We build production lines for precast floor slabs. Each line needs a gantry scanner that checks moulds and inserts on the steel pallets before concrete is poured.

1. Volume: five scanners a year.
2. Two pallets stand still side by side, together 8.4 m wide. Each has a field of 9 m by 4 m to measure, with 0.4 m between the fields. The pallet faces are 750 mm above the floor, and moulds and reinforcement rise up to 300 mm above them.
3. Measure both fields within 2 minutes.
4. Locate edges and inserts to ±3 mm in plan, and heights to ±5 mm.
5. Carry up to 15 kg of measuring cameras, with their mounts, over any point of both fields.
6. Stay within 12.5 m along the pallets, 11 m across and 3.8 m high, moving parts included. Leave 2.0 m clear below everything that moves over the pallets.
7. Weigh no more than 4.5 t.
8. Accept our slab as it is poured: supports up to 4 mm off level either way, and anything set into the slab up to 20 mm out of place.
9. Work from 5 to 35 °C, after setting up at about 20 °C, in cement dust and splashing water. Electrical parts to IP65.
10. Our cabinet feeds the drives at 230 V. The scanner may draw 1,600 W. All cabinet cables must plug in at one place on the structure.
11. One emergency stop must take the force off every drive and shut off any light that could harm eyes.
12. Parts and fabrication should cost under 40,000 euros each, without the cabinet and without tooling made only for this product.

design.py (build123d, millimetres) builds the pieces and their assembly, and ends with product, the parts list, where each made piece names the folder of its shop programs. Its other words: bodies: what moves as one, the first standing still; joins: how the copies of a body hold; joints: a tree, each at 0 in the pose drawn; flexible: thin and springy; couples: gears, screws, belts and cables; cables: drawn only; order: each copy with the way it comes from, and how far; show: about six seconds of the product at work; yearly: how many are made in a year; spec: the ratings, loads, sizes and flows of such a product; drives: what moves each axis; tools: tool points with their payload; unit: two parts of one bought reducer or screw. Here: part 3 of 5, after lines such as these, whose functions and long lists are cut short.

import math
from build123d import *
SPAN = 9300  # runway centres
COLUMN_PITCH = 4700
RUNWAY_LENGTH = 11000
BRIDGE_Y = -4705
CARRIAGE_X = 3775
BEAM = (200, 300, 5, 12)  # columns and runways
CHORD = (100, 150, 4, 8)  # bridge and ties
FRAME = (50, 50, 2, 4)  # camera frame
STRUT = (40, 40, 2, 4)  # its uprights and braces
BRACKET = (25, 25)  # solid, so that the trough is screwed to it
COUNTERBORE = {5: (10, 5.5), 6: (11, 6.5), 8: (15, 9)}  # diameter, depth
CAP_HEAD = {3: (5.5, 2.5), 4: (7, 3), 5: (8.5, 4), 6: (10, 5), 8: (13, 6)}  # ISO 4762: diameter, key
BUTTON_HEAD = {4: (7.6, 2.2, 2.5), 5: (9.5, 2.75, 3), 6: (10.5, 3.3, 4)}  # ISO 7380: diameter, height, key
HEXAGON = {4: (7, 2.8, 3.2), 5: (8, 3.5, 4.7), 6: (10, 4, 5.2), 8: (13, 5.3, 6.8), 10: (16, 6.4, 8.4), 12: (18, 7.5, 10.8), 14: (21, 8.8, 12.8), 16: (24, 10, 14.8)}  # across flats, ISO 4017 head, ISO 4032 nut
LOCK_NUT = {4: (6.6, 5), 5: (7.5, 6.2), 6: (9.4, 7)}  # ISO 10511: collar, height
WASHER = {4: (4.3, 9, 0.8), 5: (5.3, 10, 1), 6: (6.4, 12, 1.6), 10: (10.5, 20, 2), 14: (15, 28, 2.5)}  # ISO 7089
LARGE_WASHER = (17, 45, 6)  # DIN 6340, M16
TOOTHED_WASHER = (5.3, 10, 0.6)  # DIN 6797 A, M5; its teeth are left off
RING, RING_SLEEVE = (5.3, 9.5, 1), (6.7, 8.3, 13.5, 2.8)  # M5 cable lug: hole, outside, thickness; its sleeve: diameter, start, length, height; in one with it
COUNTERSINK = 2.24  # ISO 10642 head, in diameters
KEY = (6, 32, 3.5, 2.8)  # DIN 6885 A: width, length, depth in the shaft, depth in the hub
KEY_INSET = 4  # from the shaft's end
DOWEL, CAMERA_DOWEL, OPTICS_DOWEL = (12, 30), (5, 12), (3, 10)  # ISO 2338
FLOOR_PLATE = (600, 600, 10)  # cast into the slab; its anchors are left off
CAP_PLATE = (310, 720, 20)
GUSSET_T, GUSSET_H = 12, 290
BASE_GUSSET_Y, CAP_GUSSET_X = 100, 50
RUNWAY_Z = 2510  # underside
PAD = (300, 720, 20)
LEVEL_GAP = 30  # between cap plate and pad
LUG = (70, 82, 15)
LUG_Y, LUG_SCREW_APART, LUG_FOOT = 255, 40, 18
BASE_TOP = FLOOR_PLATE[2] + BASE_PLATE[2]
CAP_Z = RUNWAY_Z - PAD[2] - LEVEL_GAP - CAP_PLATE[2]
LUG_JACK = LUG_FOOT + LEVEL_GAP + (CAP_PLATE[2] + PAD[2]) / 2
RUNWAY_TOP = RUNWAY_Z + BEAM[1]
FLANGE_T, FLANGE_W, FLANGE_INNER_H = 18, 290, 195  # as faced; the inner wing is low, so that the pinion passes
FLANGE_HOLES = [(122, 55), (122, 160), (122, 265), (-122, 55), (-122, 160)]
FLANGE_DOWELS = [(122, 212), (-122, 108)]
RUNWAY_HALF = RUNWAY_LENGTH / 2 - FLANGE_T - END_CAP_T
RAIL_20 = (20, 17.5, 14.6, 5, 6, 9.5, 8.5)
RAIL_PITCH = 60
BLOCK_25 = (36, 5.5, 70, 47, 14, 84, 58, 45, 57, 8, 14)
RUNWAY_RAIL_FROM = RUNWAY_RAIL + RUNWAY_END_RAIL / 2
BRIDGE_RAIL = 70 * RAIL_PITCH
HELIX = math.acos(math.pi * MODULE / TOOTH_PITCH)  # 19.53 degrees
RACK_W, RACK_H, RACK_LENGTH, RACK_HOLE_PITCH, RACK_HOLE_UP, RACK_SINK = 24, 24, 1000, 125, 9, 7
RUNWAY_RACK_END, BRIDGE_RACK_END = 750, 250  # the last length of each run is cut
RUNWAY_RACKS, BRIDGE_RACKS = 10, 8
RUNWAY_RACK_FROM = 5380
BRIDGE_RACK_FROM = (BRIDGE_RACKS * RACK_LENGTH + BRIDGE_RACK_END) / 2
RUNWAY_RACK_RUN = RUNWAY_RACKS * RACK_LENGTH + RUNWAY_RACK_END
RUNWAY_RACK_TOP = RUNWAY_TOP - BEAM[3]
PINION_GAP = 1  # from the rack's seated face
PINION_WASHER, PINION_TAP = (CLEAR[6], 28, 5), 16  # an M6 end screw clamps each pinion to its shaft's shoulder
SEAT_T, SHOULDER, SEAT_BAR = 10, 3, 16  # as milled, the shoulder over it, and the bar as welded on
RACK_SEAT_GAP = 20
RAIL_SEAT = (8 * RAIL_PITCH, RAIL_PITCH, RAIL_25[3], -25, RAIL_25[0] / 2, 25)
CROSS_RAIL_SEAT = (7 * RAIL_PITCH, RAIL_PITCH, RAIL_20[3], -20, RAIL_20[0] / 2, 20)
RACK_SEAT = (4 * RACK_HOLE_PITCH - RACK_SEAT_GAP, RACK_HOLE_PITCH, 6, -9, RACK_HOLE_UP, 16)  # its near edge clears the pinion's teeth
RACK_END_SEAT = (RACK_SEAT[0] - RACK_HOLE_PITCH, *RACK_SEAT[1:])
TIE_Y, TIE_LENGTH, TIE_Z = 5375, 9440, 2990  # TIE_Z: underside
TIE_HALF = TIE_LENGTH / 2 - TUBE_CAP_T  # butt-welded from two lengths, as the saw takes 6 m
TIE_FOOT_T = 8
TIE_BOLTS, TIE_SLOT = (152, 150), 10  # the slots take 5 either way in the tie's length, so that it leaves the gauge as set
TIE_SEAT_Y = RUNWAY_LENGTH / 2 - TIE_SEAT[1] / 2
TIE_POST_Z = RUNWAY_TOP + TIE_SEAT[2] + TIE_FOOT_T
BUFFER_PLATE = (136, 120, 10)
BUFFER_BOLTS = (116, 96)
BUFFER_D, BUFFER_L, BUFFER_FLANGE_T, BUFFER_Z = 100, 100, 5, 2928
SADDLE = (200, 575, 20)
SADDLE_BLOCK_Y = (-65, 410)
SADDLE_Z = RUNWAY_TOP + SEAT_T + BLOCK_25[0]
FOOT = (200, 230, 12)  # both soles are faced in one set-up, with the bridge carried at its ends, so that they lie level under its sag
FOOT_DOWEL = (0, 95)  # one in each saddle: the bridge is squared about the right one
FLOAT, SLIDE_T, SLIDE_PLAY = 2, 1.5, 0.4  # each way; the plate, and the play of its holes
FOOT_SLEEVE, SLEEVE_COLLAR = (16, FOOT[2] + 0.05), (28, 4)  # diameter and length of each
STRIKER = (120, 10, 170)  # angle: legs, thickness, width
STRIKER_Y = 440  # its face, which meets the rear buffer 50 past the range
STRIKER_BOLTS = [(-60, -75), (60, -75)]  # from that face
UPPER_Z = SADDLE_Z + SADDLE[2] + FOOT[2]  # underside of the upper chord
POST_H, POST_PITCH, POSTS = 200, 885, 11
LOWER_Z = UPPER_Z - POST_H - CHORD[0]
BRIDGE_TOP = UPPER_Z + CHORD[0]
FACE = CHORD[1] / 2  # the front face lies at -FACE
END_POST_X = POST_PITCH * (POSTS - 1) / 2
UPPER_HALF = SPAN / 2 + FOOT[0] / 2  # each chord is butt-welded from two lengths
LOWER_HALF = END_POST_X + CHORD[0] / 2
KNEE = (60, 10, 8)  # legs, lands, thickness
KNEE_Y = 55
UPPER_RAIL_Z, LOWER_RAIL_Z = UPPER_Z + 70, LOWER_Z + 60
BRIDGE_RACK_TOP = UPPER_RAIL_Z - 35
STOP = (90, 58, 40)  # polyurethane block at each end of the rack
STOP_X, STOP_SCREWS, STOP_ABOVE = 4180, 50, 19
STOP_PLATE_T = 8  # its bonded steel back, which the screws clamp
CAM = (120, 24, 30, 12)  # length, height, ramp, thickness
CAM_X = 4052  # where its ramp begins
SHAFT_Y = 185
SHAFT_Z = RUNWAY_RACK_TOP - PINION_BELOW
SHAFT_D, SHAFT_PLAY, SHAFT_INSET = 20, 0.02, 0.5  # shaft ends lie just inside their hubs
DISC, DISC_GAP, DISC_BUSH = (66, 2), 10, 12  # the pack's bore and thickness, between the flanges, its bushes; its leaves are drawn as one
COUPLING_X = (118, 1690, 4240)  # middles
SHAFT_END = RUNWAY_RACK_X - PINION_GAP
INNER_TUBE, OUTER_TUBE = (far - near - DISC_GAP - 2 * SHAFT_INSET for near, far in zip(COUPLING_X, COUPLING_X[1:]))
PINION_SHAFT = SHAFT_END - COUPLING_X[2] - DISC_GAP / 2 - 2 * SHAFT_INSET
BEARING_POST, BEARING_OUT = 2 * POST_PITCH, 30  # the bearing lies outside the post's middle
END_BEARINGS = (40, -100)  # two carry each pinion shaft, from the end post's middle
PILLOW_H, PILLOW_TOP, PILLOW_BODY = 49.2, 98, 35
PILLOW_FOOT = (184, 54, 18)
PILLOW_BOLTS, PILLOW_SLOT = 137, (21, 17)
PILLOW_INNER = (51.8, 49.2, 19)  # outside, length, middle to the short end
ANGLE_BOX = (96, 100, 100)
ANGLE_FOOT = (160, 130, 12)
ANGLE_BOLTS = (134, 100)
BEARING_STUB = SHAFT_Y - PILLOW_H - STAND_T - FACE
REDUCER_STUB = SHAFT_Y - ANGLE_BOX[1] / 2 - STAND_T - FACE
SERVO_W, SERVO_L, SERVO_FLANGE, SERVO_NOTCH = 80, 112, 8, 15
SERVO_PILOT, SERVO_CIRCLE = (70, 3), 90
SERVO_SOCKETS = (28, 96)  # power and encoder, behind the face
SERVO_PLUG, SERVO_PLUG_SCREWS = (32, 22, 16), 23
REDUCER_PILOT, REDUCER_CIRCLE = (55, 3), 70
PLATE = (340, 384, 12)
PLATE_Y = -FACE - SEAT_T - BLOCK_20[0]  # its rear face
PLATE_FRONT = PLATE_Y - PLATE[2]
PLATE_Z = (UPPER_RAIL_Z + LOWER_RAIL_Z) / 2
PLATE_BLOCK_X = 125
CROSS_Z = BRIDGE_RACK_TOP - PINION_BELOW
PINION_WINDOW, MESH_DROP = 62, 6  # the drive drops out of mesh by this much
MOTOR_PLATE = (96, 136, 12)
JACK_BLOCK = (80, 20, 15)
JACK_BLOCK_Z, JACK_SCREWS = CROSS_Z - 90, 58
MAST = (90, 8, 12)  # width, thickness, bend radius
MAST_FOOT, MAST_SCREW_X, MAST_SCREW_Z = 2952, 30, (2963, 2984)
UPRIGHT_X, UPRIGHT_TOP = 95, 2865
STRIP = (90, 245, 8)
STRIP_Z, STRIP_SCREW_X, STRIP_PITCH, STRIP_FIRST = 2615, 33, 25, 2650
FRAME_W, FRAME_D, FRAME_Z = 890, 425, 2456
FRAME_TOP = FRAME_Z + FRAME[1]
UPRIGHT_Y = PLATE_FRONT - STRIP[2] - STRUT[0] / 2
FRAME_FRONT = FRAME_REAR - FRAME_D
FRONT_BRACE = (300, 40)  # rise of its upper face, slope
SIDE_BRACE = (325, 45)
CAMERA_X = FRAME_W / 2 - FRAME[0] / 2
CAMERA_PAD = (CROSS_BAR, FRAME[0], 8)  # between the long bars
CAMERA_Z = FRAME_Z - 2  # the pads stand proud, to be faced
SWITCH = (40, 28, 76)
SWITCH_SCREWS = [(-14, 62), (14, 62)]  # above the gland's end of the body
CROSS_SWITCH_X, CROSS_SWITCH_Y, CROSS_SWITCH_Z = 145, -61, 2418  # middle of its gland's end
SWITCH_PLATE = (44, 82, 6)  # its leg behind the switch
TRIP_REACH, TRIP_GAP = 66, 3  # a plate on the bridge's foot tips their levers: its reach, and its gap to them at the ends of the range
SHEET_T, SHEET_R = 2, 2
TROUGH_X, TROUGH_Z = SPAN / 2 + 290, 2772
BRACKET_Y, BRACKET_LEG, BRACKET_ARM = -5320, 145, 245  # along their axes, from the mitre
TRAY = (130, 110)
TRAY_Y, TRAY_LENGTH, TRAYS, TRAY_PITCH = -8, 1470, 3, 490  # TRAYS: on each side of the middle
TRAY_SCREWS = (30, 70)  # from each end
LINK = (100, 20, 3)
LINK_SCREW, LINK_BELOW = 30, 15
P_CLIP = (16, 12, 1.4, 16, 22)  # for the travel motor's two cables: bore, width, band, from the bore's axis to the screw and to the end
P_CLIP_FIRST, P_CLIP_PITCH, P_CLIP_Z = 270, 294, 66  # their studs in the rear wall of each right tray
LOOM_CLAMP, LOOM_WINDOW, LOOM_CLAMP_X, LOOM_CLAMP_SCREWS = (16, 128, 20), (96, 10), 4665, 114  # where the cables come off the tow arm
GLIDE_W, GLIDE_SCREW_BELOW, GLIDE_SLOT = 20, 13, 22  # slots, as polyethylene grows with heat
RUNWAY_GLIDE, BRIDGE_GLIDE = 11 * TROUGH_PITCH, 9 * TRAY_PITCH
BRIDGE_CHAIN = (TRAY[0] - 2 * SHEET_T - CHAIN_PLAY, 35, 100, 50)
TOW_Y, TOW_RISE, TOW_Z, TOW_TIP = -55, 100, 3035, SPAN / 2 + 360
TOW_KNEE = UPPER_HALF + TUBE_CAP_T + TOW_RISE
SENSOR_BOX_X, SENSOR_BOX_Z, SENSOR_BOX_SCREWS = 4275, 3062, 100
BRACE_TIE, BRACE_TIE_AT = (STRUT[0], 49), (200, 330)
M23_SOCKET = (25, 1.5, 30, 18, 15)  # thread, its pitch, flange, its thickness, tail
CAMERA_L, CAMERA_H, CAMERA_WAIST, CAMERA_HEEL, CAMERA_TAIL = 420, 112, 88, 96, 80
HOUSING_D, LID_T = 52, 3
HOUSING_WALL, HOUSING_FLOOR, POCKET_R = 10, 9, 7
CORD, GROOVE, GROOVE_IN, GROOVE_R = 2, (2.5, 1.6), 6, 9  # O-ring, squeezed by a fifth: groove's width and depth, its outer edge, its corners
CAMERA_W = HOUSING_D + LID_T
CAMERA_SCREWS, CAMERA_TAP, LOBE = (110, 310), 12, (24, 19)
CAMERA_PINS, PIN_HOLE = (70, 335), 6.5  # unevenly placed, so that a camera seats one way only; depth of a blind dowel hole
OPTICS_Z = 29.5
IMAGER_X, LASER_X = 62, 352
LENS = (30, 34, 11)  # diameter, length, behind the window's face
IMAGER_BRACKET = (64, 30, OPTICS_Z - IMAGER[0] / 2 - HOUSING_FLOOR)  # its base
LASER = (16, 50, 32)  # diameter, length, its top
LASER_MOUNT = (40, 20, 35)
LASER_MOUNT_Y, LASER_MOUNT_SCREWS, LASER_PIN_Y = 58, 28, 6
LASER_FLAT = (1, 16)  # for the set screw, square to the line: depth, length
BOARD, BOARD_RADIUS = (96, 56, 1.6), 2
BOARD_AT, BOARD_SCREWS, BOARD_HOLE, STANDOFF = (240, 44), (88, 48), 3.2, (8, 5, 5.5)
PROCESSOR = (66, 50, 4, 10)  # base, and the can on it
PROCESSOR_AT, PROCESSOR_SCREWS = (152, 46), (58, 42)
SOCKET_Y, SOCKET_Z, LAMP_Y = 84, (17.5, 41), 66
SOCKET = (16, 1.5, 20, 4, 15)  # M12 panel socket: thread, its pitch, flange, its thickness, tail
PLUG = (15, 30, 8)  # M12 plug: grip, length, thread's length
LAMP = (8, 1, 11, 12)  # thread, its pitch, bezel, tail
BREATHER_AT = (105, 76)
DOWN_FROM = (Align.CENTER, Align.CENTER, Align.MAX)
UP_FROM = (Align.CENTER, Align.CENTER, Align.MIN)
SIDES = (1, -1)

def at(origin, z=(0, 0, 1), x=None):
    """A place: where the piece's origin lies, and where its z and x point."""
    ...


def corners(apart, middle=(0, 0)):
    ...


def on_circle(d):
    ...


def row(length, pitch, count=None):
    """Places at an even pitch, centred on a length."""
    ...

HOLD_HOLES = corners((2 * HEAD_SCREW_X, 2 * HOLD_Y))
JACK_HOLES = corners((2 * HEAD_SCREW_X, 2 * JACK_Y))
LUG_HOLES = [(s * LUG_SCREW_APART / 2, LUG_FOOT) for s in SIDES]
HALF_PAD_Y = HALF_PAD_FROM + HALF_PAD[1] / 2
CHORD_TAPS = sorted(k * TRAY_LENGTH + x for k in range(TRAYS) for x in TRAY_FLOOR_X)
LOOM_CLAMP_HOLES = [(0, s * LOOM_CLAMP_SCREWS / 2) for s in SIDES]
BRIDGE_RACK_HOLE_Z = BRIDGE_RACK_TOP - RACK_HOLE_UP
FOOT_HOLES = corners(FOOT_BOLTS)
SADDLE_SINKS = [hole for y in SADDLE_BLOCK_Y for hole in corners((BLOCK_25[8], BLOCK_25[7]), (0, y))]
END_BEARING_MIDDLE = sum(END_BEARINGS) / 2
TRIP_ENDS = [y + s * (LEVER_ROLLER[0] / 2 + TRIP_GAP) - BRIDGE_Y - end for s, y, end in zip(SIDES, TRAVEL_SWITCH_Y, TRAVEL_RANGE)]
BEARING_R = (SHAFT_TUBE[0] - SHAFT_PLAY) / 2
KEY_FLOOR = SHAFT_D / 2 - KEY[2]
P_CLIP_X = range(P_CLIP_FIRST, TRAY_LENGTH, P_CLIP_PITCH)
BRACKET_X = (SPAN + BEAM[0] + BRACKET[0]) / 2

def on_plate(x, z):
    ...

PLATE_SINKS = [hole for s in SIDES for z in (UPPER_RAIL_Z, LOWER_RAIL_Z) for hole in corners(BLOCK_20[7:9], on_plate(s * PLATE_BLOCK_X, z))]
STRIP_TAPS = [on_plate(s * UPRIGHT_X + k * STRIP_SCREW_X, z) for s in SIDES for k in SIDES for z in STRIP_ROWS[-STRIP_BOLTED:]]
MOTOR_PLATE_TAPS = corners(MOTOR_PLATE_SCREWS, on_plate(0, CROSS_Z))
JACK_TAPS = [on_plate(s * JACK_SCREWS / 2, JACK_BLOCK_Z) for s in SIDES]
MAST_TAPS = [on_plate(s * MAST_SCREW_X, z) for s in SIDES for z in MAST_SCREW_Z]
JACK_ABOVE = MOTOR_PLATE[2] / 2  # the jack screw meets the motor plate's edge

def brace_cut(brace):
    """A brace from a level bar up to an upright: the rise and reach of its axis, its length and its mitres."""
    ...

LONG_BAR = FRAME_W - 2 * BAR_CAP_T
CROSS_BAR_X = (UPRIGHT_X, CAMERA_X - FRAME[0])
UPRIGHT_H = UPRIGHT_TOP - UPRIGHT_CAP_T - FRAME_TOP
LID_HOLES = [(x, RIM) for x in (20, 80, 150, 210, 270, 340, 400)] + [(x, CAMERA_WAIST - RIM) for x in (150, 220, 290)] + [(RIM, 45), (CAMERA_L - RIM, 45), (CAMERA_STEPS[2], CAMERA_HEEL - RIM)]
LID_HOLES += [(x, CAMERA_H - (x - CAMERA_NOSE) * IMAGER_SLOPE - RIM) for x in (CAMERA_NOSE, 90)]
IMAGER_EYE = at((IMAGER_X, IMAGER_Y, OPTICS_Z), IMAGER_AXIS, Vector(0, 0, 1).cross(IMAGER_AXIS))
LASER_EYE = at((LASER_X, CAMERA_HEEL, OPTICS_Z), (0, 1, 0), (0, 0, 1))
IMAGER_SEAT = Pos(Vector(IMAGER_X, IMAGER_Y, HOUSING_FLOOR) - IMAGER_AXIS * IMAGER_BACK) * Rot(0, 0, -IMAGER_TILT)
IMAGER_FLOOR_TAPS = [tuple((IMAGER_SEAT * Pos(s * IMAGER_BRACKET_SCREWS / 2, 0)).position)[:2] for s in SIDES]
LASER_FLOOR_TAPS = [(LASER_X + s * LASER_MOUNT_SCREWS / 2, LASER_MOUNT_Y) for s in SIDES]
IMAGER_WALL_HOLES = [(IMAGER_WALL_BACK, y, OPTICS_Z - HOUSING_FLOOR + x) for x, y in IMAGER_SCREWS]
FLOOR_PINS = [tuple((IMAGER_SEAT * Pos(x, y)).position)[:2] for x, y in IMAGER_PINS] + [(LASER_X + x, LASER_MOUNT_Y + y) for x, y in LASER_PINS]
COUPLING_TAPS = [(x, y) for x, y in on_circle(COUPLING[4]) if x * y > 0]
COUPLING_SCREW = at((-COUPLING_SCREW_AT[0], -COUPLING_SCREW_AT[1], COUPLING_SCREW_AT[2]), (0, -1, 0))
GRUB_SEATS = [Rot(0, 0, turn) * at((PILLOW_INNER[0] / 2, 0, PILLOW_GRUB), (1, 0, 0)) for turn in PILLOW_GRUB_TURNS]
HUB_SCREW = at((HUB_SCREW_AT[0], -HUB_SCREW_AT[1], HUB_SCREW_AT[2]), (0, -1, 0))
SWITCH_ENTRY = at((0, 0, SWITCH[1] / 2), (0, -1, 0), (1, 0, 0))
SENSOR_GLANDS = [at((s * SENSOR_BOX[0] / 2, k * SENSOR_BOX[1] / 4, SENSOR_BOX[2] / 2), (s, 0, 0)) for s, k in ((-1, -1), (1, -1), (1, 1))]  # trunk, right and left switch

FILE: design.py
def make_socket():
    thread, _, flange, thick, tail = SOCKET
    with BuildPart() as socket:
        Cylinder(flange / 2, thick, align=UP_FROM)
        Cylinder(thread / 2, tail, align=DOWN_FROM)
        with Locations((0, 0, thick)):
            Hole(12 / 2, PLUG[2] + 1)  # M12 x 1
    return socket.part


def make_m23_socket():
    thread, _, flange, thick, tail = M23_SOCKET
    with BuildPart() as socket:
        Cylinder(flange / 2, thick / 4, align=UP_FROM)
        Cylinder(23 / 2, thick, align=UP_FROM)  # M23 x 1
        Cylinder(thread / 2, tail, align=DOWN_FROM)
        with Locations((0, 0, thick)):
            Hole(20 / 2, thick / 2)
    return socket.part


def make_plug():
    grip, long, thread = PLUG
    with BuildPart() as plug:
        Cylinder(grip / 2, long / 3, align=UP_FROM)
        with Locations((0, 0, long / 3)):
            Cone(grip / 2 - 1, grip / 2 - 3, 2 * long / 3, align=UP_FROM)
        Cylinder(12 / 2, thread, align=DOWN_FROM)  # M12 x 1
    return plug.part


def make_lamp():
    with BuildPart() as lamp:
        Cylinder(LAMP[2] / 2, 5, align=UP_FROM)
        fillet(lamp.edges().group_by(Axis.Z)[-1], 3.5)
        Cylinder(LAMP[0] / 2, LAMP[3], align=DOWN_FROM)
    return lamp.part


def make_breather():
    with BuildPart() as plug:
        with BuildSketch():
            RegularPolygon(4.5, 6, major_radius=False)
        extrude(amount=3)
        Cylinder(6 / 2, HOUSING_FLOOR - 1, align=DOWN_FROM)
    return plug.part


# ================================================================ bought: fasteners (a screw bears on z = 0, its shank points down)
def key_socket(flats, z):
    with BuildSketch(Plane.XY.offset(z)) as hexagon:
        RegularPolygon(flats / 2, 6, major_radius=False)
    return hexagon.sketch


def make_cap_screw(d, length):
    with BuildPart() as screw:
        Cylinder(CAP_HEAD[d][0] / 2, d, align=UP_FROM)
        Cylinder(d / 2, length, align=DOWN_FROM)
        extrude(key_socket(CAP_HEAD[d][1], d), amount=-0.55 * d, mode=Mode.SUBTRACT)
    return screw.part


def make_button_screw(d, length):
    head, high, key = BUTTON_HEAD[d]
    with BuildPart() as screw:
        Cone(head / 2, 0.7 * key, high, align=UP_FROM)
        Cylinder(d / 2, length, align=DOWN_FROM)
        extrude(key_socket(key, high), amount=-0.7 * high, mode=Mode.SUBTRACT)
    return screw.part


def make_sunk_screw(d, length):
    with BuildPart() as screw:
        Cone(d / 2, d * COUNTERSINK / 2, d * (COUNTERSINK - 1) / 2, align=DOWN_FROM)
        Cylinder(d / 2, length, align=DOWN_FROM)
        extrude(key_socket(2 * d / 3, 0), amount=-0.4 * d, mode=Mode.SUBTRACT)
    return screw.part


def make_set_screw(d, length):
    with BuildPart() as screw:
        Cylinder(d / 2, length, align=DOWN_FROM)
        chamfer(screw.edges().group_by(Axis.Z)[0], d / 10)
        extrude(key_socket(d / 2, 0), amount=-0.4 * d, mode=Mode.SUBTRACT)
    return screw.part


def make_bolt(d, length):
    with BuildPart() as bolt:
        extrude(key_socket(HEXAGON[d][0], 0), amount=HEXAGON[d][1])
        Cylinder(d / 2, length, align=DOWN_FROM)
    return bolt.part


def make_nut(d):
    with BuildPart() as nut:
        extrude(key_socket(HEXAGON[d][0], 0), amount=HEXAGON[d][2])
        Hole(d / 2)
    return nut.part


def make_lock_nut(d):
    with BuildPart() as nut:
        extrude(key_socket(HEXAGON[d][0], 0), amount=HEXAGON[d][2])
        Cylinder(LOCK_NUT[d][0] / 2, LOCK_NUT[d][1], align=UP_FROM)
        Hole(d / 2)
    return nut.part


def make_washer(size):
    with BuildPart() as washer:
        Cylinder(size[1] / 2, size[2], align=UP_FROM)
        Hole(size[0] / 2)
    return washer.part


def make_dowel(size):
    with BuildPart() as pin:
        Cylinder(size[0] / 2, size[1], align=UP_FROM)
        chamfer(pin.edges().filter_by(GeomType.CIRCLE), size[0] / 10)
    return pin.part


def make_stud(d, length):
    """Its head lies flush with the sheet's far face, on z = 0."""
    with BuildPart() as stud:
        Cylinder(d / 2, length, align=UP_FROM)
        chamfer(stud.edges().group_by(Axis.Z)[-1], 0.12 * d)
    return stud.part


# ================================================================ where each copy stands, and the order in which it goes in
PLACES, JOINS = {}, []
BODIES = {name: [] for name in ("frame", "bridge", "line shaft", "travel rotor", "carriage", "cross pinion", "cross rotor")}
FASTENERS = {}
STANDARD = {"Cap screw": "ISO4762", "Button screw": "ISO7380", "Sunk screw": "ISO10642", "Set screw": "ISO4026", "Bolt": "ISO4017"}
X, Y, Z = Vector(1, 0, 0), Vector(0, 1, 0), Vector(0, 0, 1)
BRIDGE = Pos(0, BRIDGE_Y, 0)
CARRIAGE = Pos(CARRIAGE_X, BRIDGE_Y, 0)


def across(origin, x, y, thickness=0):
    """The place of an upright plate, centred in its thickness."""
    return at(Vector(origin) - x.cross(y) * thickness / 2, x.cross(y), x)


def way_of(spot, local=Z):
    return (Location((0, 0, 0), spot.orientation) * Pos(local)).position


def place(name, body, *spots):
    """Sets copies of a piece on a body, and gives their names."""
    had = PLACES.setdefault(name, [])
    names = [f"{name}-{len(had) + k + 1}" for k in range(len(spots))]
    had += spots
    BODIES[body] += names
    return names


def rounded(vector):
    return [round(v, 4) + 0 for v in vector]


def put(names, way=Z, travel=100):
    return [{"put": names, "from": rounded(way), "travel": travel}]


def put_by(names, *moves):
    return [{"put": names, "path": [rounded(move) for move in moves]}]


def group(name, steps):
    return [{"group": name, "steps": steps}]


def join(first, second, how="weld"):
    JOINS.extend([a, b, how] for a in first for b in second)


def screws(kind, d, length, body, spots, aside=None, reach=15):
    """Screws that all go in one way, straight or brought in from the side: gives their step."""
    name = f"{kind} M{d}x{length}"
    FASTENERS[name] = f"{STANDARD[kind]} M{d}x{length}"
    names, way = place(name, body, *spots), way_of(spots[0])
    return put_by(names, way * (length + reach), aside) if aside else put(names, way, length + reach)


def nuts(d, body, spots):
    FASTENERS[f"Nut M{d}"] = f"ISO4032 M{d}"
    return put(place(f"Nut M{d}", body, *spots), way_of(spots[0]), 3 * d)


def lock_nuts(d, body, spots):
    FASTENERS[f"Lock nut M{d}"] = f"ISO10511 M{d}"
    return put(place(f"Lock nut M{d}", body, *spots), way_of(spots[0]), 3 * d)


def washers(d, body, spots):
    FASTENERS[f"Washer M{d}"] = f"ISO7089 M{d}"
    return put(place(f"Washer M{d}", body, *spots), way_of(spots[0]), 3 * d)


def studs(d, length, body, sheet, spots):
    """Flush studs that are pressed into one wall of a sheet."""
    FASTENERS[f"Stud M{d}x{length}"] = f"STUD M{d}x{length}"
    names = place(f"Stud M{d}x{length}", body, *spots)
    join(sheet, names, "press")
    return put(names, way_of(spots[0], -Z), length + 10)


def dowels(name, body, host, spots, way):
    pins = place(name, body, *spots)
    join(host, pins, "press")
    return put(pins, way, 50)


def over(spot, holes, z, flip=False):
    """Places at a plate's holes, at the height z in it."""
    return [spot * at((hole[0], hole[1], z), -Z if flip else Z) for hole in holes]


def column(side, k):
    foot = Pos(side * SPAN / 2, k * COLUMN_PITCH)
    floor = place("Floor plate", "frame", foot)
    base = place("Base plate", "frame", foot * Pos(0, 0, FLOOR_PLATE[2]))
    tube = place("Column", "frame", foot * Pos(0, 0, BASE_TOP))
    low = place("Base gusset", "frame", *[foot * across((s * BEAM[0] / 2, g * BASE_GUSSET_Y, BASE_TOP), s * X, Z, GUSSET_T) for s in SIDES for g in SIDES])
    cap = place("Cap plate", "frame", foot * Pos(0, 0, CAP_Z))
    steps = put(base) + put(tube) + put(low, Z, 50) + put(cap)
    for s in SIDES:
        high = place("Cap gusset", "frame", *[foot * across((g * CAP_GUSSET_X, s * BEAM[1] / 2, CAP_Z), s * Y, -Z, GUSSET_T) for g in SIDES])
        steps += put(high, s * Y, 250)
        join(high, tube + cap)
    join(tube, base + cap + low)
    join(base, low + floor)
    if (side, k) == (1, 0):
        pad = place("Box pad", "frame", BOX_PAD_AT)
        steps += put(pad, Y, 250)
        join(pad, tube)
    name = f"column {len(PLACES['Column'])}"
    return put(floor) + group(name, steps) + put(["@" + name])


def jacks():
    """Each runway stands on four levelling screws a column."""
    heads = [Pos(side * SPAN / 2, k * COLUMN_PITCH, CAP_Z) for side in SIDES for k in (-1, 0, 1)]
    free = 70 - CAP_PLATE[2] - LEVEL_GAP
    return nuts(16, "frame", [spot for head in heads for spot in over(head, JACK_HOLES, 0, True)]) + screws("Bolt", 16, 70, "frame", [spot for head in heads for spot in over(head, JACK_HOLES, -free, True)])


def rail_seats(name, pad, body, start, count):
    """A row of pads, end to end: gives their names and their steps."""
    pads = place(name, body, *[start * Pos(k * pad[0], 0) for k in range(count)])
    return pads, put(pads[::2], way_of(start)) + put(pads[1::2], way_of(start))

def rack_seats(start, run):
    """The kinds and places of the pads under a run of racks; the short ones at its ends keep the racks' joints off the gaps."""
    short, full = RACK_END_SEAT[0] + RACK_SEAT_GAP, RACK_SEAT[0] + RACK_SEAT_GAP
    pads = [("Rack end seat", 0), *[("Rack seat", x) for x in range(short, run - short, full)], ("Rack end seat", run - short)]
    return [(name, start * Pos(x + RACK_SEAT_GAP / 2, 0)) for name, x in pads]


def runway_half(side, end):
    x, middle = side * SPAN / 2, RUNWAY_Z + BEAM[1] / 2
    tube = place("Runway", "frame", at((x, end * FLANGE_T, middle), end * Y, side * X))
    flange = place("Splice flange" if end == side else "Mating flange", "frame", across((x, end * FLANGE_T / 2, RUNWAY_Z), side * X, Z, FLANGE_T))
    cap = place("Runway cap", "frame", at((x, end * (FLANGE_T + RUNWAY_HALF), middle), end * Y, X))
    pads = place("Runway pad", "frame", Pos(x, end * COLUMN_PITCH, RUNWAY_Z - PAD[2])) + place("Half pad", "frame", at((x, end * HALF_PAD_Y, RUNWAY_Z - PAD[2]), Z, end * X))
    rail_seat, laid = rail_seats("Rail seat", RAIL_SEAT, "frame", at((x, (end - side) * RUNWAY_RAIL_FROM / 2, RUNWAY_TOP), Z, side * Y), round(RUNWAY_RAIL_FROM / RAIL_SEAT[0]))
    tie_seat = place("Tie seat", "frame", Pos(x, end * TIE_SEAT_Y, RUNWAY_TOP))
    start = at((x - side * BEAM[0] / 2, side * RUNWAY_RACK_FROM, RUNWAY_RACK_TOP - RACK_HOLE_UP), -side * X, -side * Y)
    rack_seat = [place(name, "frame", spot)[0] for name, spot in rack_seats(start, RUNWAY_RACK_RUN) if spot.position.Y * end > 0]
    steps = put(tube) + put(flange, -end * Y) + put(cap, end * Y) + put(pads, -Z) + laid + put(tie_seat) + put(rack_seat, -side * X)
    join(tube, flange + cap + pads + rail_seat + tie_seat + rack_seat)
    if side > 0:
        places = [y for y in BRACKETS if y * end > 0]
        arms = place("Bracket arm", "frame", *[at((BRACKET_X, y, TROUGH_Z - BRACKET[1] / 2), X, Z) for y in places])
        legs = place("Bracket leg", "frame", *[Pos(BRACKET_X, y, TROUGH_Z - BRACKET[1] / 2 - BRACKET_LEG) for y in places])
        steps += put(legs, X) + put(arms, X)
        join(tube, legs)
        JOINS.extend([arm, leg, "weld"] for arm, leg in zip(arms, legs))
    name = f"runway half {len(PLACES['Runway'])}"
    return group(name, steps) + put(["@" + name], Z, 400)


def runway_fixings(side):
    """The splice, the hold-down bolts, and the lugs whose screws set the runway sideways."""
    splice = [at((side * (SPAN / 2 + x), 0, RUNWAY_Z + z), -Y) for x, z in FLANGE_HOLES]
    pins = [at((side * (SPAN / 2 + x), -DOWEL[1] / 2, RUNWAY_Z + z), Y) for x, z in FLANGE_DOWELS]
    steps = dowels("Dowel", "frame", [f"Splice flange-{len(PLACES['Splice flange'])}"], pins, -side * Y)
    steps += screws("Bolt", 12, 55, "frame", [spot * Pos(0, 0, FLANGE_T) for spot in splice]) + nuts(12, "frame", [spot * at((0, 0, -FLANGE_T), -Z) for spot in splice])
    heads = [Pos(side * SPAN / 2, k * COLUMN_PITCH, CAP_Z) for k in (-1, 0, 1)]
    for s in SIDES:
        holds = [spot for head in heads for spot in over(head, [hole for hole in HOLD_HOLES if hole[0] * s > 0], 0, True)]
        steps += put(place("Large washer", "frame", *holds), s * X, 300)
        steps += screws("Bolt", 16, 80, "frame", [spot * Pos(0, 0, LARGE_WASHER[2]) for spot in holds], s * 300 * X)
        lugs = [head * at((s * CAP_PLATE[0] / 2, k * LUG_Y, CAP_PLATE[2] / 2 - LUG_FOOT), s * X, s * Y) for head in heads for k in SIDES]
        steps += put(place("Jack lug", "frame", *lugs), s * X) + screws("Cap screw", 8, 30, "frame", [spot for lug in lugs for spot in over(lug, LUG_HOLES, LUG[2])])
        steps += nuts(10, "frame", [lug * Pos(0, LUG_JACK, LUG[2]) for lug in lugs]) + screws("Bolt", 10, 40, "frame", [lug * Pos(0, LUG_JACK, 40 - (CAP_PLATE[0] - PAD[0]) / 2) for lug in lugs])
    return steps


def rails(name, body, spots, rail, length, screw):
    steps = [step for spot in spots for step in put(place(name, body, spot), way_of(spot), 60)]
    return steps + screws("Cap screw", rail[3], screw, body, [spot * Pos(x, 0, rail[1] - rail[6]) for spot in spots for x in row(length, RAIL_PITCH)])


def racks(body, start, count, last, last_length):
    """A run of racks, butted end to end; the last one is cut to length."""
    steps, holes = [], []
    for k in range(count + 1):
        spot = start * Pos(k * RACK_LENGTH, 0, 0)
        steps += put(place("Rack" if k < count else last, body, spot), way_of(spot, Vector(math.sin(HELIX), math.cos(HELIX), 0)), 80)
        holes += [spot * at((x, RACK_W - RACK_SINK, RACK_HOLE_UP), Y) for x in row(RACK_LENGTH if k < count else last_length, RACK_HOLE_PITCH)]
    return steps + screws("Cap screw", 6, 25, body, holes)


def gland(name, body, seat):
    return put(place(name, body, seat), way_of(seat), 20)


def limit_switch(name, body, spot, wall=0):
    """Screwed through the wall that it sits on, or set on that wall's studs."""
    steps = put(place(name, body, spot), way_of(spot), 40)
    if wall:
        steps += screws("Button screw", 4, 40, body, over(spot, SWITCH_SCREWS, -wall, True), reach=2)
    return steps + lock_nuts(4, body, over(spot, SWITCH_SCREWS, SWITCH[1])) + gland("Switch gland", body, spot * SWITCH_ENTRY)


def earth(body, *seats):
    """An earth wire's ring on a screw of its own, over a washer that bites the bare metal."""
    way, rings = way_of(seats[0]), [seat * Pos(0, 0, TOOTHED_WASHER[2]) for seat in seats]
    steps = put(place("Toothed washer", body, *seats), way, 15) + put(place("Earth ring", body, *rings), way, 15)
    return steps + screws("Button screw", 5, 8, body, [ring * Pos(0, 0, RING[2]) for ring in rings])


def saddle(side):
    """Two blocks run onto the rail from its end; the saddle is screwed down on them."""
    spot = BRIDGE * Pos(side * SPAN / 2, 0, SADDLE_Z)
    steps = []
    for y in reversed(SADDLE_BLOCK_Y):
        steps += put(place("Runway block", "bridge", spot * at((0, y, -BLOCK_25[0]), Z, Y if y > 0 else -Y)), -Y, RUNWAY_LENGTH / 2 + BRIDGE_Y + y + 100)
    plate = place("Saddle", "bridge", spot)
    steps += put(plate) + screws("Cap screw", 8, 20, "bridge", over(spot, SADDLE_SINKS, SADDLE[2] - COUNTERBORE[8][1]))
    steps += dowels("Dowel", "bridge", plate, over(spot, [FOOT_DOWEL], SADDLE[2] + FOOT[2] - DOWEL[1] - 1), Z)
    if side < 0:
        steps += put(place("Slide plate", "bridge", spot * Pos(0, 0, SADDLE[2])))
    striker = place("Striker", "bridge", spot * at((0, STRIKER_Y, SADDLE[2]), Z, -X))
    return steps + put(striker) + screws("Bolt", 10, 25, "bridge", over(spot * Pos(0, STRIKER_Y), STRIKER_BOLTS, SADDLE[2] + STRIKER[1]))


def bridge_weldment():
    lower_z, upper_z = LOWER_Z + CHORD[0] / 2, UPPER_Z + CHORD[0] / 2
    lower = {s: place("Lower chord", "bridge", BRIDGE * at((0, 0, lower_z), s * X, Z)) for s in SIDES}
    upper = {s: place("Upper chord", "bridge", BRIDGE * at((0, 0, upper_z), s * X, Z)) for s in SIDES}
    posts = {x: place("Bridge post", "bridge", BRIDGE * Pos(x, 0, LOWER_Z + CHORD[0])) for x in (k * POST_PITCH for k in range(-(POSTS // 2), POSTS // 2 + 1))}
    steps = put(lower[1]) + put(lower[-1]) + put(sum(posts.values(), [])) + put(upper[1]) + put(upper[-1])
    join(lower[1], lower[-1])
    join(upper[1], upper[-1])
    for s in SIDES:
        join(lower[s] + upper[s], [post for x, (post,) in posts.items() if x * s >= 0])
        caps = place("Tube cap", "bridge", BRIDGE * at((s * LOWER_HALF, 0, lower_z), s * X, Z), BRIDGE * at((s * UPPER_HALF, 0, upper_z), s * X, Z))
        knees = place("Knee", "bridge", *[BRIDGE * across((s * LOWER_HALF, k * KNEE_Y, UPPER_Z), s * X, -Z, KNEE[2]) for k in SIDES])
        foot = place("Bridge foot", "bridge", SOLES[s]) if s > 0 else place("Floating foot", "bridge", SOLES[s] * Pos(0, 0, SLIDE_T))
        cam = place("Trip cam", "bridge", BRIDGE * across((s * CAM_X, CROSS_SWITCH_Y, LOWER_Z), s * X, -Z, CAM[3]))
        count, first = BRIDGE_RAIL // CROSS_RAIL_SEAT[0], (s + 1) * BRIDGE_RAIL / 2
        (high, laid_high), (low, laid_low) = (rail_seats("Cross rail seat", CROSS_RAIL_SEAT, "bridge", BRIDGE * at((first, -FACE, z), -Y, -X), count) for z in (UPPER_RAIL_Z, LOWER_RAIL_Z))
        rack = [place(name, "bridge", spot)[0] for name, spot in rack_seats(BRIDGE * at((-BRIDGE_RACK_FROM, -FACE, BRIDGE_RACK_HOLE_Z), -Y, X), round(2 * BRIDGE_RACK_FROM)) if spot.position.X * s > 0]
        rack += place("Stop seat", "bridge", BRIDGE * at((s * STOP_X, -FACE, BRIDGE_RACK_HOLE_Z), -Y, X))
        pad = place("Strike pad", "bridge", BRIDGE * at((s * SPAN / 2, -FACE, upper_z), -Y, X))
        steps += put(caps, s * X, 400) + put(knees, s * X, 400) + put(foot + cam, -Z, 400) + laid_high + laid_low + put(rack + pad, -Y)
        join(lower[s], caps[:1] + cam + low)
        join(upper[s], caps[1:] + knees + foot + high + rack + pad)
        join(knees, posts[s * END_POST_X])
        if s > 0:
            strut = place("Tow strut", "bridge", BRIDGE * at((TOW_KNEE - TOW_RISE, TOW_Y, TOW_Z - TOW_RISE), X + Z, Z - X))
            bar = place("Tow bar", "bridge", BRIDGE * at((TOW_KNEE, TOW_Y, TOW_Z), X, Z))
            plate = place("Tow plate", "bridge", TOW_PLATE_AT)
            trip = place("Trip plate", "bridge", BRIDGE * Pos((SPAN + FOOT[0] + TRIP_REACH) / 2, sum(TRIP_ENDS) / 2, UPPER_Z - FOOT[2]))
            boss = place("Earth bar", "bridge", EARTH_BAR_AT)
            steps += put(strut, X) + put(bar, X) + put(plate, -Z, 500) + put(trip, X) + put(boss)
            join(strut, caps[1:] + bar)
            join(plate, bar)
            join(trip, foot)
            join(boss, upper[s])
    for x in (0, *[s * post for s in SIDES for post in (BEARING_POST, END_POST_X)]):
        kind, reach = ("Bearing", BEARING_STUB) if x else ("Reducer", REDUCER_STUB)
        name, shift = ("End bearing plate", END_BEARING_MIDDLE) if abs(x) == END_POST_X else (f"{kind} plate", 0)
        spot = BRIDGE * at((x, FACE, SHAFT_Z), Y, X if x >= 0 else -X)
        stub, plate = place(f"{kind} stub", "bridge", spot), place(name, "bridge", spot * Pos(shift, 0, reach))
        steps += put(stub, Y, 150) + put(plate, Y)
        join(stub, posts[x] + plate)
    return steps


def on_wall(start, size, side, x, z):
    """A place on the outside of a channel's wall."""
    return start * at((x, side * size[0] / 2, z), side * Y, X)


def studded(name, body, start, size, ends, more=(), d=5, length=16):
    """A length of channel with the studs for its links at ends, and more in its wall toward +y: gives its name and its steps."""
    sheet, sunk = place(name, body, start), Pos(0, 0, -SHEET_T)
    steps = put(sheet)
    for s in SIDES:
        steps += studs(5, 16, body, sheet, [on_wall(start, size, s, x, size[1] - LINK_BELOW) * sunk for x in ends])
    if more:
        steps += studs(d, length, body, sheet, [spot * sunk for spot in more])
    return sheet, group(f"{sheet[0]} with studs", steps) + put([f"@{sheet[0]} with studs"], Z, 150)


def link_ends(k, count, length):
    return [LINK_SCREW] * (k > 0) + [length - LINK_SCREW] * (k < count - 1)


def tray_links(body, joints, size):
    """A link plate on each wall at each joint of a channel; the places are the joints, on its underside."""
    steps = []
    for s in SIDES:
        spots = [on_wall(joint, size, s, 0, size[1] - LINK_BELOW) for joint in joints]
        steps += put(place("Tray link", body, *spots), way_of(spots[0]), 30) + lock_nuts(5, body, [spot * Pos(k * LINK_SCREW, 0, LINK[2]) for spot in spots for k in SIDES])
    return steps


def glide_bars(name, body, start, size, chain, length, pitch):
    steps = []
    for s in SIDES:
        bar = start * across(((1 - s) * length / 2, s * (size[0] / 2 - SHEET_T - GLIDE_W / 2), SHEET_T + (SHEET_R + chain[1]) / 2), s * X, Z, GLIDE_W)
        holes = [on_wall(start, size, s, x, SHEET_T + chain[1] - GLIDE_SCREW_BELOW) for x in row(length, pitch)]
        steps += put(place(name, body, bar), Z, 130) + screws("Sunk screw", 6, 35, body, [hole * at((0, 0, -SHEET_T - GLIDE_W), -Z) for hole in holes]) + lock_nuts(6, body, holes)
    return steps


def motor_cable_clips(on_studs):
    """They hold the travel motor's cables along the tray's rear wall, and where they drop past the line shaft."""
    seats, legs = [*on_studs, DROP_CLIP_AT], Pos(0, 0, 2 * P_CLIP[2])
    steps = put(place("P-clip", "bridge", *seats), Y, 30) + washers(5, "bridge", [spot * legs for spot in seats])
    tops = [spot * legs * Pos(0, 0, WASHER[5][2]) for spot in seats]
    return steps + lock_nuts(5, "bridge", tops[:-1]) + screws("Button screw", 5, 8, "bridge", tops[-1:])


def bridge_fittings():
    steps = rails("Bridge rail", "bridge", [BRIDGE * at((0, -FACE - SEAT_T, z), -Y, s * X) for z in (UPPER_RAIL_Z, LOWER_RAIL_Z) for s in SIDES], RAIL_20, BRIDGE_RAIL, 16)
    steps += racks("bridge", BRIDGE * at((-BRIDGE_RACK_FROM, -FACE - SEAT_T, BRIDGE_RACK_TOP), -Z, X), BRIDGE_RACKS, "Bridge end rack", BRIDGE_RACK_END)
    for s in (-1, 1):
        blocks = place("Bridge block", "carriage", *[CARRIAGE * at((s * PLATE_BLOCK_X, -FACE - SEAT_T, z), -Y, s * X) for z in (UPPER_RAIL_Z, LOWER_RAIL_Z)])
        steps += put(blocks, X, BRIDGE_RAIL - CARRIAGE_X - s * PLATE_BLOCK_X + 120)
    stops = [BRIDGE * at((s * STOP_X, -FACE - SEAT_T, BRIDGE_RACK_HOLE_Z), -Y, X) for s in SIDES]
    for stop in stops:
        back, block = place("Cross stop back", "bridge", stop), place("Cross stop", "bridge", stop)
        join(back, block, "glue")  # bonded by their maker
        steps += put(back + block, -Y)
    steps += screws("Cap screw", 6, 16, "bridge", [stop * Pos(k * STOP_SCREWS / 2, 0, STOP_PLATE_T) for stop in stops for k in SIDES], reach=STOP[2])
    starts = [BRIDGE * Pos(k * TRAY_LENGTH, TRAY_Y, BRIDGE_TOP) for k in range(-TRAYS, TRAYS)]
    clips = [[on_wall(start, TRAY, 1, x, P_CLIP_Z) * Rot(0, 0, -90) for x in P_CLIP_X] * (k >= TRAYS) for k, start in enumerate(starts)]
    for k, name in enumerate(["Plain tray"] * TRAYS + ["Glide tray"] * (TRAYS - 1) + ["End tray"]):
        steps += studded(name, "bridge", starts[k], TRAY, link_ends(k, len(starts), TRAY_LENGTH), clips[k])[1]
    holes = [s * x for s in SIDES for x in CHORD_TAPS if -s * x not in TRAY_SCREWS]  # the other two hold the chain as well
    steps += earth("bridge", *BRIDGE_EARTHS) + screws("Button screw", 4, 8, "bridge", [BRIDGE * Pos(x, 0, BRIDGE_TOP + SHEET_T) for x in holes])
    steps += glide_bars("Bridge glide", "bridge", starts[TRAYS], TRAY, BRIDGE_CHAIN, BRIDGE_GLIDE, TRAY_PITCH) + tray_links("bridge", starts[1:], TRAY)
    clamp = BRIDGE * Pos(LOOM_CLAMP_X, 0, BRIDGE_TOP)
    steps += motor_cable_clips(sum(clips, [])) + put(place("Loom clamp", "bridge", clamp), Z, 30) + screws("Cap screw", 4, 25, "bridge", over(clamp, LOOM_CLAMP_HOLES, LOOM_CLAMP[2]))
    holes = [SENSOR_BOX_AT * Pos(s * SENSOR_BOX_SCREWS / 2, 0) for s in SIDES]
    steps += put(place("Sensor box", "bridge", SENSOR_BOX_AT), -Y) + screws("Cap screw", 5, 16, "bridge", [hole * Pos(0, 0, 5) for hole in holes]) + lock_nuts(5, "bridge", [hole * at((0, 0, -SHEET_T), -Z) for hole in holes])
    return steps + [step for seat in SENSOR_GLANDS for step in gland("Box gland", "bridge", SENSOR_BOX_AT * seat)]


def bridge_bolts():
    steps = washers(10, "bridge", over(SOLES[1], FOOT_HOLES, FOOT[2])) + screws("Bolt", 10, 30, "bridge", over(SOLES[1], FOOT_HOLES, FOOT[2] + WASHER[10][2]))
    steps += put(place("Foot sleeve", "bridge", *over(SOLES[-1], FOOT_HOLES, 0)), Z, 30)
    return steps + screws("Bolt", 10, 30, "bridge", over(SOLES[-1], FOOT_HOLES, FOOT_SLEEVE[1] + SLEEVE_COLLAR[1]))


def key(body, hub):
    """hub: the end of the shaft, z along it, x toward the key."""
    return put(place("Key", body, hub * at((KEY_FLOOR, 0, SHAFT_INSET + KEY_INSET + KEY[1] / 2), X, Z)), way_of(hub, X), 15)


def pinion(body, hub):
    """Keyed, and clamped to the shaft's shoulder by an end screw."""
    out, face = way_of(hub, -Z), hub * at((0, 0, 0), -Z)
    steps = key(body, hub) + put(place("Pinion", body, hub), out, 50) + put(place("Pinion washer", body, face), out, 20)
    return steps + screws("Button screw", 6, 16, body, [face * Pos(0, 0, PINION_WASHER[2])])


def servo(body, rotor_body, face, sun):
    """A motor goes into its reducer, whose input clamps its shaft."""
    rotor = place("Servo rotor", rotor_body, face)
    steps = put(place("Servo stator", body, face) + rotor + place("Servo encoder", body, face), way_of(face, -Z), 60)
    steps += screws("Cap screw", 6, 20, body, over(face, on_circle(SERVO_CIRCLE), -SERVO_FLANGE, True))
    steps += screws("Cap screw", 5, 16, rotor_body, [face * HUB_SCREW], reach=SERVO_W / 2)
    join(rotor, sun, "clamp")
    seats = [face * at((0, SERVO_W / 2, -z), Y, X) for z in SERVO_SOCKETS]
    steps += put(place("Servo plug", body, *seats), way_of(face, Y), 20)
    return steps + screws("Cap screw", 3, 20, body, [seat * Pos(s * SERVO_PLUG_SCREWS / 2, 0, SERVO_PLUG[2]) for seat in seats for s in SIDES])


def on_shaft(side, x, way):
    return BRIDGE * at((side * x, SHAFT_Y, SHAFT_Z), side * way * X, Z)


def coupling_face(side, k, way):
    """The flange's face of the outer (1) or inner (-1) half of a coupling."""
    return on_shaft(side, COUPLING_X[k] + way * DISC_GAP / 2, way)


def clamp_screw(face, half, shaft):
    join(half, shaft, "clamp")
    return screws("Cap screw", 8, 25, "line shaft", [face * COUPLING_SCREW])


def clamped(name, face, shaft):
    half = place(name, "line shaft", face)
    return put(half, way_of(face, -Z), 50) + clamp_screw(face, half, shaft)


def disc_screws(face, aside=None):
    """The two that draw a coupling's pack onto this half."""
    return screws("Button screw", 6, 16, "line shaft", over(face, COUPLING_TAPS, -(DISC_GAP + DISC[1]) / 2, True), aside, reach=25)


def tube_end(face, tube):
    return clamped("Clamp half", face, tube) + put(place("Coupling disc", "line shaft", face * Pos(0, 0, -DISC_GAP / 2)), way_of(face, -Z), 20) + disc_screws(face)


def pillow_block(side, x, way, travel):
    """It slides on from the side of its grub screws: gives its steps, and the seats of its bolts."""
    out = side * way * X
    spot = BRIDGE * at((side * x, SHAFT_Y, SHAFT_Z), out, Y.cross(out))
    steps = put(place("Pillow housing", "bridge", spot) + place("Pillow outer ring", "bridge", spot) + place("Pillow inner ring", "line shaft", spot), out, travel)
    steps += [step for grub in GRUB_SEATS for step in screws("Set screw", 8, 8, "line shaft", [spot * grub * Pos(0, 0, BEARING_R + 8 - PILLOW_INNER[0] / 2)])]
    return steps, [spot * at((s * PILLOW_BOLTS / 2, PILLOW_FOOT[2] - PILLOW_H, 0), Y) for s in SIDES]


def pillow_bolts(feet):
    return washers(14, "bridge", feet) + screws("Bolt", 14, 35, "bridge", [foot * Pos(0, 0, WASHER[14][2]) for foot in feet])


def pinion_shaft(side, name):
    """One piece in two bearings, which are set in their slots to give the mesh."""
    hub = on_shaft(side, SHAFT_END, -1)
    shaft = place("Pinion shaft", "line shaft", hub * Pos(0, 0, SHAFT_INSET))
    steps, feet = put(shaft) + pinion("line shaft", hub), []
    for x in END_BEARINGS:
        more, seats = pillow_block(side, END_POST_X + x, -1, PINION_SHAFT)
        steps, feet = steps + more, feet + seats
    steps += clamped("Clamp half", coupling_face(side, 2, 1), shaft)
    return group(name, steps) + put_by(["@" + name], -10 * Z, 200 * Y) + pillow_bolts(feet)


def shaft_tubes(side, name):
    """Two tubes that only carry torque, between three couplings."""
    first, middle, inset = coupling_face(side, 0, 1), coupling_face(side, 1, 1), Pos(0, 0, SHAFT_INSET)
    inner, outer = place("Inner shaft", "line shaft", first * inset), place("Outer shaft", "line shaft", middle * inset)
    steps = put(inner) + tube_end(first, inner) + tube_end(coupling_face(side, 1, -1), inner)
    half = place("Clamp half", "line shaft", middle)
    steps += put(half, side * X, 20) + disc_screws(middle, 100 * way_of(middle, X - Y)) + put(outer, side * X, 50) + clamp_screw(middle, half, outer)
    bearing, feet = pillow_block(side, BEARING_POST + BEARING_OUT, 1, OUTER_TUBE)
    steps += bearing + tube_end(coupling_face(side, 2, -1), outer)
    return group(name, steps) + put(["@" + name], Y, 200) + pillow_bolts(feet) + disc_screws(coupling_face(side, 0, -1)) + disc_screws(coupling_face(side, 2, 1))


def travel_drive():
    middle = BRIDGE * Pos(0, SHAFT_Y, SHAFT_Z)
    sun, output = place("Travel reducer input", "travel rotor", TRAVEL_MOTOR), place("Travel reducer output", "line shaft", on_shaft(1, 0, 1))
    steps = put(place("Travel reducer case", "bridge", middle) + output + sun)
    for face in (coupling_face(side, 0, -1) for side in SIDES):
        steps += key("line shaft", face) + clamped("Coupling half", face, output)
    steps = group("travel drive", steps + servo("bridge", "travel rotor", TRAVEL_MOTOR, sun)) + put(["@travel drive"], Y, 200)
    steps += screws("Bolt", 8, 25, "bridge", over(middle * at((0, -ANGLE_BOX[1] / 2, 0), Y, X), corners(ANGLE_BOLTS), ANGLE_FOOT[2]))
    for side, hand in zip(SIDES, ("right", "left")):
        steps += pinion_shaft(side, f"{hand} pinion shaft") + shaft_tubes(side, f"{hand} shaft tubes")
    return steps


def carriage():
    plate = CARRIAGE * at((0, PLATE_Y, PLATE_Z), -Y, X)
    steps = put(place("Carriage plate", "carriage", plate), -Y) + screws("Cap screw", 5, 12, "carriage", over(plate, PLATE_SINKS, PLATE[2] - COUNTERBORE[5][1]))
    sun = place("Cross reducer input", "cross rotor", CROSS_MOTOR)
    output = place("Cross reducer output", "cross pinion", CARRIAGE * at((0, PLATE_FRONT - MOTOR_PLATE[2], CROSS_Z), Y, Z))
    drive = put(place("Cross reducer case", "carriage", CROSS_DRIVE) + output + sun) + put(place("Motor plate", "carriage", CROSS_DRIVE), Y)
    drive += screws("Cap screw", 6, 16, "carriage", over(CROSS_DRIVE, on_circle(REDUCER_CIRCLE), MOTOR_PLATE[2] - COUNTERBORE[6][1]))
    drive += pinion("cross pinion", CARRIAGE * at((0, -FACE - SEAT_T - PINION_GAP, CROSS_Z), -Y, Z))
    steps += group("cross drive", drive + servo("carriage", "cross rotor", CROSS_MOTOR, sun)) + put_by(["@cross drive"], (1 - MESH_DROP) * Z, -150 * Y)
    slots = over(plate, MOTOR_PLATE_TAPS, PLATE[2] + MOTOR_PLATE[2])
    steps += washers(6, "carriage", slots) + screws("Cap screw", 6, 25, "carriage", [slot * Pos(0, 0, WASHER[6][2]) for slot in slots])
    block = plate * Pos(*on_plate(0, JACK_BLOCK_Z), PLATE[2])
    jack = block * at((0, 0, JACK_ABOVE + 1), -Y)
    steps += put(place("Jack block", "carriage", block), -Y, 300) + screws("Cap screw", 6, 25, "carriage", over(plate, JACK_TAPS, PLATE[2] + JACK_BLOCK[2]))
    steps += nuts(6, "carriage", [jack * Pos(0, 0, JACK_BLOCK[1] / 2)]) + screws("Bolt", 6, 40, "carriage", [jack * Pos(0, 0, 40 - CROSS_Z + MOTOR_PLATE[1] / 2 + JACK_BLOCK_Z)])
    return steps


def mast():
    steps = put(place("Mast", "carriage", CARRIAGE * at((0, PLATE_FRONT - MAST[1], MAST_FOOT), Y, Z)), Z, 150)
    return steps + screws("Cap screw", 6, 20, "carriage", [CARRIAGE * at((x, PLATE_FRONT - MAST[1], PLATE_Z + z), -Y) for x, z in MAST_TAPS]) + earth("carriage", CARRIAGE_EARTH)


def camera_frame():
    z, half = FRAME_Z + FRAME[1] / 2, FRAME[0] / 2
    front = place("Long bar", "carriage", CARRIAGE * at((-LONG_BAR / 2, FRAME_FRONT + half, z), X, Y))
    rear = place("Long bar", "carriage", CARRIAGE * at((-LONG_BAR / 2, UPRIGHT_Y, z), X, -Y))
    steps, later = put(rear) + put(front), []
    for s in SIDES:
        inner, side = (place("Cross bar", "carriage", CARRIAGE * at((s * x, FRAME_FRONT + FRAME[0], z), Y, X)) for x in CROSS_BAR_X)
        ends = place("Bar cap", "carriage", *[CARRIAGE * at((s * LONG_BAR / 2, y, z), s * X, Y) for y in (FRAME_FRONT + half, UPRIGHT_Y)])
        pad = place("Camera pad", "carriage", CARRIAGE * at((s * CAMERA_X, FRAME_MIDDLE, CAMERA_Z), Z, Y))
        upright = place("Upright", "carriage", CARRIAGE * Pos(s * UPRIGHT_X, UPRIGHT_Y, FRAME_TOP))
        cap = place("Upright cap", "carriage", CARRIAGE * Pos(s * UPRIGHT_X, UPRIGHT_Y, FRAME_TOP + UPRIGHT_H))
        strip = place("Upright strip", "carriage", CARRIAGE * at((s * UPRIGHT_X, PLATE_FRONT, STRIP_Z + STRIP[1] / 2), -Y, X))
        holder = place("Switch plate", "carriage", CROSS_SWITCHES[s] * Pos(0, 0, -SWITCH_PLATE[2]))
        steps += put(side + inner) + put(ends, s * X) + put(pad, -Z) + put(upright) + put(cap) + put(strip, Y) + put(holder, Y)
        for name, brace, out, bars in (("Front brace", FRONT_BRACE, -Y, front + inner), ("Side brace", SIDE_BRACE, s * X, rear)):
            rise, reach, _ = brace_cut(brace)
            axis = Z * rise - out * reach
            strut = place(name, "carriage", CARRIAGE * at(Vector(s * UPRIGHT_X, UPRIGHT_Y, FRAME_TOP) + out * (STRUT[0] / 2 + reach), axis, Z * reach + out * rise))
            steps += put(strut, Z, 400)
            join(strut, upright + bars)
        ties = place("Brace tie", "carriage", *[PLACES["Side brace"][-1] * Pos(0, s * (STRUT[1] - BRACE_TIE[1]) / 2, z) for z in BRACE_TIE_AT])
        join(ties, strut, "tie")
        later += [{"put": ties, "in_place": "tied"}]
        join(side + inner, front + rear)
        join(side + front + rear, pad)
        JOINS.extend([end, bar, "weld"] for end, bar in zip(ends, front + rear))
        join(upright, rear + cap + strip)
        join(holder, rear)
        later += limit_switch("Cross switch", "carriage", CROSS_SWITCHES[s], SWITCH_PLATE[2])
    steps = group("camera frame", steps + later) + put(["@camera frame"], -Y, 400)
    return steps + screws("Cap screw", 6, 20, "carriage", [CARRIAGE * at((x, PLATE_FRONT - STRIP[2], PLATE_Z + z), -Y) for x, z in STRIP_TAPS])


def camera_at(side):
    return CARRIAGE * at((side * CAMERA_X + CAMERA_W / 2, FRAME_MIDDLE - CAMERA_L / 2, CAMERA_Z), -X, Y)

def camera(side, laser):
    spot, body = camera_at(side), "carriage"
    out, floor, name = way_of(spot), spot * Pos(0, 0, HOUSING_FLOOR), laser.replace("laser", "camera").lower()
    housing = place("Camera housing", body, spot)
    steps = put(housing) + dowels("Optics dowel", body, housing, over(floor, FLOOR_PINS, -OPTICS_DOWEL[1] / 2), out)
    steps += dowels("Camera dowel", body, housing, [spot * at((x, CAMERA_DOWEL[1] / 2, CAMERA_W / 2), -Y) for x in CAMERA_PINS], Z)
    for glass, eye in (("Imager window", IMAGER_EYE), ("Laser window", LASER_EYE)):
        pane = place(glass, body, spot * eye)
        join(pane, housing, "glue")
        steps += put(pane, way_of(spot * eye), 20)
    for kind, z in zip(("Supply", "Ethernet"), SOCKET_Z):
        steps += put(place(f"{kind} socket", body, spot * at((0, SOCKET_Y, z), -X)), -Y, 30)
    steps += put(place("Lamp", body, spot * at((0, LAMP_Y, OPTICS_Z), -X)), -Y, 30) + put(place("Breather", body, spot * at((*BREATHER_AT, 0), -Z)), -out, 20)
    mount, base = spot * IMAGER_EYE * Pos(0, 0, -LENS[1] - LENS[2]), spot * IMAGER_SEAT
    imager = put(place("Imager bracket", body, base)) + put(place("Imager", body, mount), out, 40)
    imager += screws("Sunk screw", 3, 8, body, [base * at(hole, X) for hole in IMAGER_WALL_HOLES]) + put(place("Lens", body, mount), way_of(mount), 20)
    steps += group(f"imager of {name}", imager) + put([f"@imager of {name}"], out, 70) + screws("Cap screw", 3, 10, body, over(floor, IMAGER_FLOOR_TAPS, IMAGER_BRACKET[2]))
    block = floor * Pos(LASER_X, LASER_MOUNT_Y)
    source = put(place("Laser mount", body, block)) + put(place(laser, body, spot * at((LASER_X, LASER[2], OPTICS_Z), Y, Z)), Z, 60)
    source += screws("Set screw", 4, 6, body, [spot * Pos(LASER_X, LASER_MOUNT_Y, OPTICS_Z + LASER[0] / 2 - LASER_FLAT[0] + 6)])
    steps += group(f"laser of {name}", source) + put([f"@laser of {name}"], out, 70) + screws("Cap screw", 3, 40, body, over(floor, LASER_FLOOR_TAPS, LASER_MOUNT[2]))
    steps += put(place("Processor", body, floor * Pos(*PROCESSOR_AT)), out, 70) + screws("Cap screw", 3, 8, body, over(floor, corners(PROCESSOR_SCREWS, PROCESSOR_AT), PROCESSOR[2]))
    posts = corners(BOARD_SCREWS, BOARD_AT)
    steps += put(place("Standoff", body, *over(floor, posts, 0)), out, 70) + put(place("Camera board", body, floor * Pos(*BOARD_AT, STANDOFF[0])), out, 70)
    steps += screws("Cap screw", 3, 6, body, over(floor, posts, STANDOFF[0] + BOARD[2]))
    steps += put(place("Camera seal", body, spot * Pos(0, 0, HOUSING_D - GROOVE[1] + CORD / 2)), out, 20) + put(place("Camera lid", body, spot * Pos(0, 0, HOUSING_D)), out, 20)
    steps += screws("Cap screw", 3, 10, body, over(spot, LID_HOLES, CAMERA_W))
    steps = group(name, steps) + put(["@" + name], -Z) + screws("Cap screw", 6, 16, body, [spot * at((x, -CAMERA_PAD[2], CAMERA_W / 2), -Y) for x in CAMERA_SCREWS])
    return steps + put(place("Camera plug", body, *[spot * at((-SOCKET[3], SOCKET_Y, z), -X) for z in SOCKET_Z]), -Y, 30)


def tie(end):
    y, z = end * TIE_Y, TIE_Z + CHORD[0] / 2
    halves = {s: place("Tie", "frame", at((0, y, z), s * X, Z)) for s in SIDES}
    join(halves[1], halves[-1])
    steps, bolts, faces = put(halves[1]) + put(halves[-1]), [], []
    for s in SIDES:
        sole = Pos(s * SPAN / 2, end * TIE_SEAT_Y, TIE_POST_Z - TIE_FOOT_T)
        face = at((s * SPAN / 2, y - end * CHORD[1] / 2, BUFFER_Z), -end * Y, X)
        cap = place("Tube cap", "frame", at((s * TIE_HALF, y, z), s * X, Z))
        post, foot, plate = place("Tie post", "frame", Pos(s * SPAN / 2, y, TIE_POST_Z)), place("Tie foot", "frame", sole), place("Buffer plate", "frame", face)
        steps += put(cap, s * X) + put(post, -Z) + put(foot, -Z) + put(plate, -end * Y)
        join(halves[s], cap + post)
        join(post, foot + plate)
        bolts += over(sole, corners(TIE_BOLTS), TIE_FOOT_T)
        faces.append(face * Pos(0, 0, BUFFER_PLATE[2]))
    name = "front tie" if end < 0 else "rear tie"
    steps = group(name, steps) + put(["@" + name], Z, 400) + washers(10, "frame", bolts) + screws("Bolt", 10, 20, "frame", [bolt * Pos(0, 0, WASHER[10][2]) for bolt in bolts])
    for face in faces:
        steps += put(place("Buffer flange", "frame", face) + place("Buffer", "frame", face * Pos(0, 0, BUFFER_FLANGE_T)), -end * Y, 60)
    return steps + screws("Bolt", 8, 16, "frame", [spot for face in faces for spot in over(face, corners(BUFFER_BOLTS), BUFFER_FLANGE_T)])


def conduit_seal(host, spot):
    insert = place("Conduit seal", "frame", Pos(spot))
    join(host, insert, "press")
    return put(insert, Z, 60)
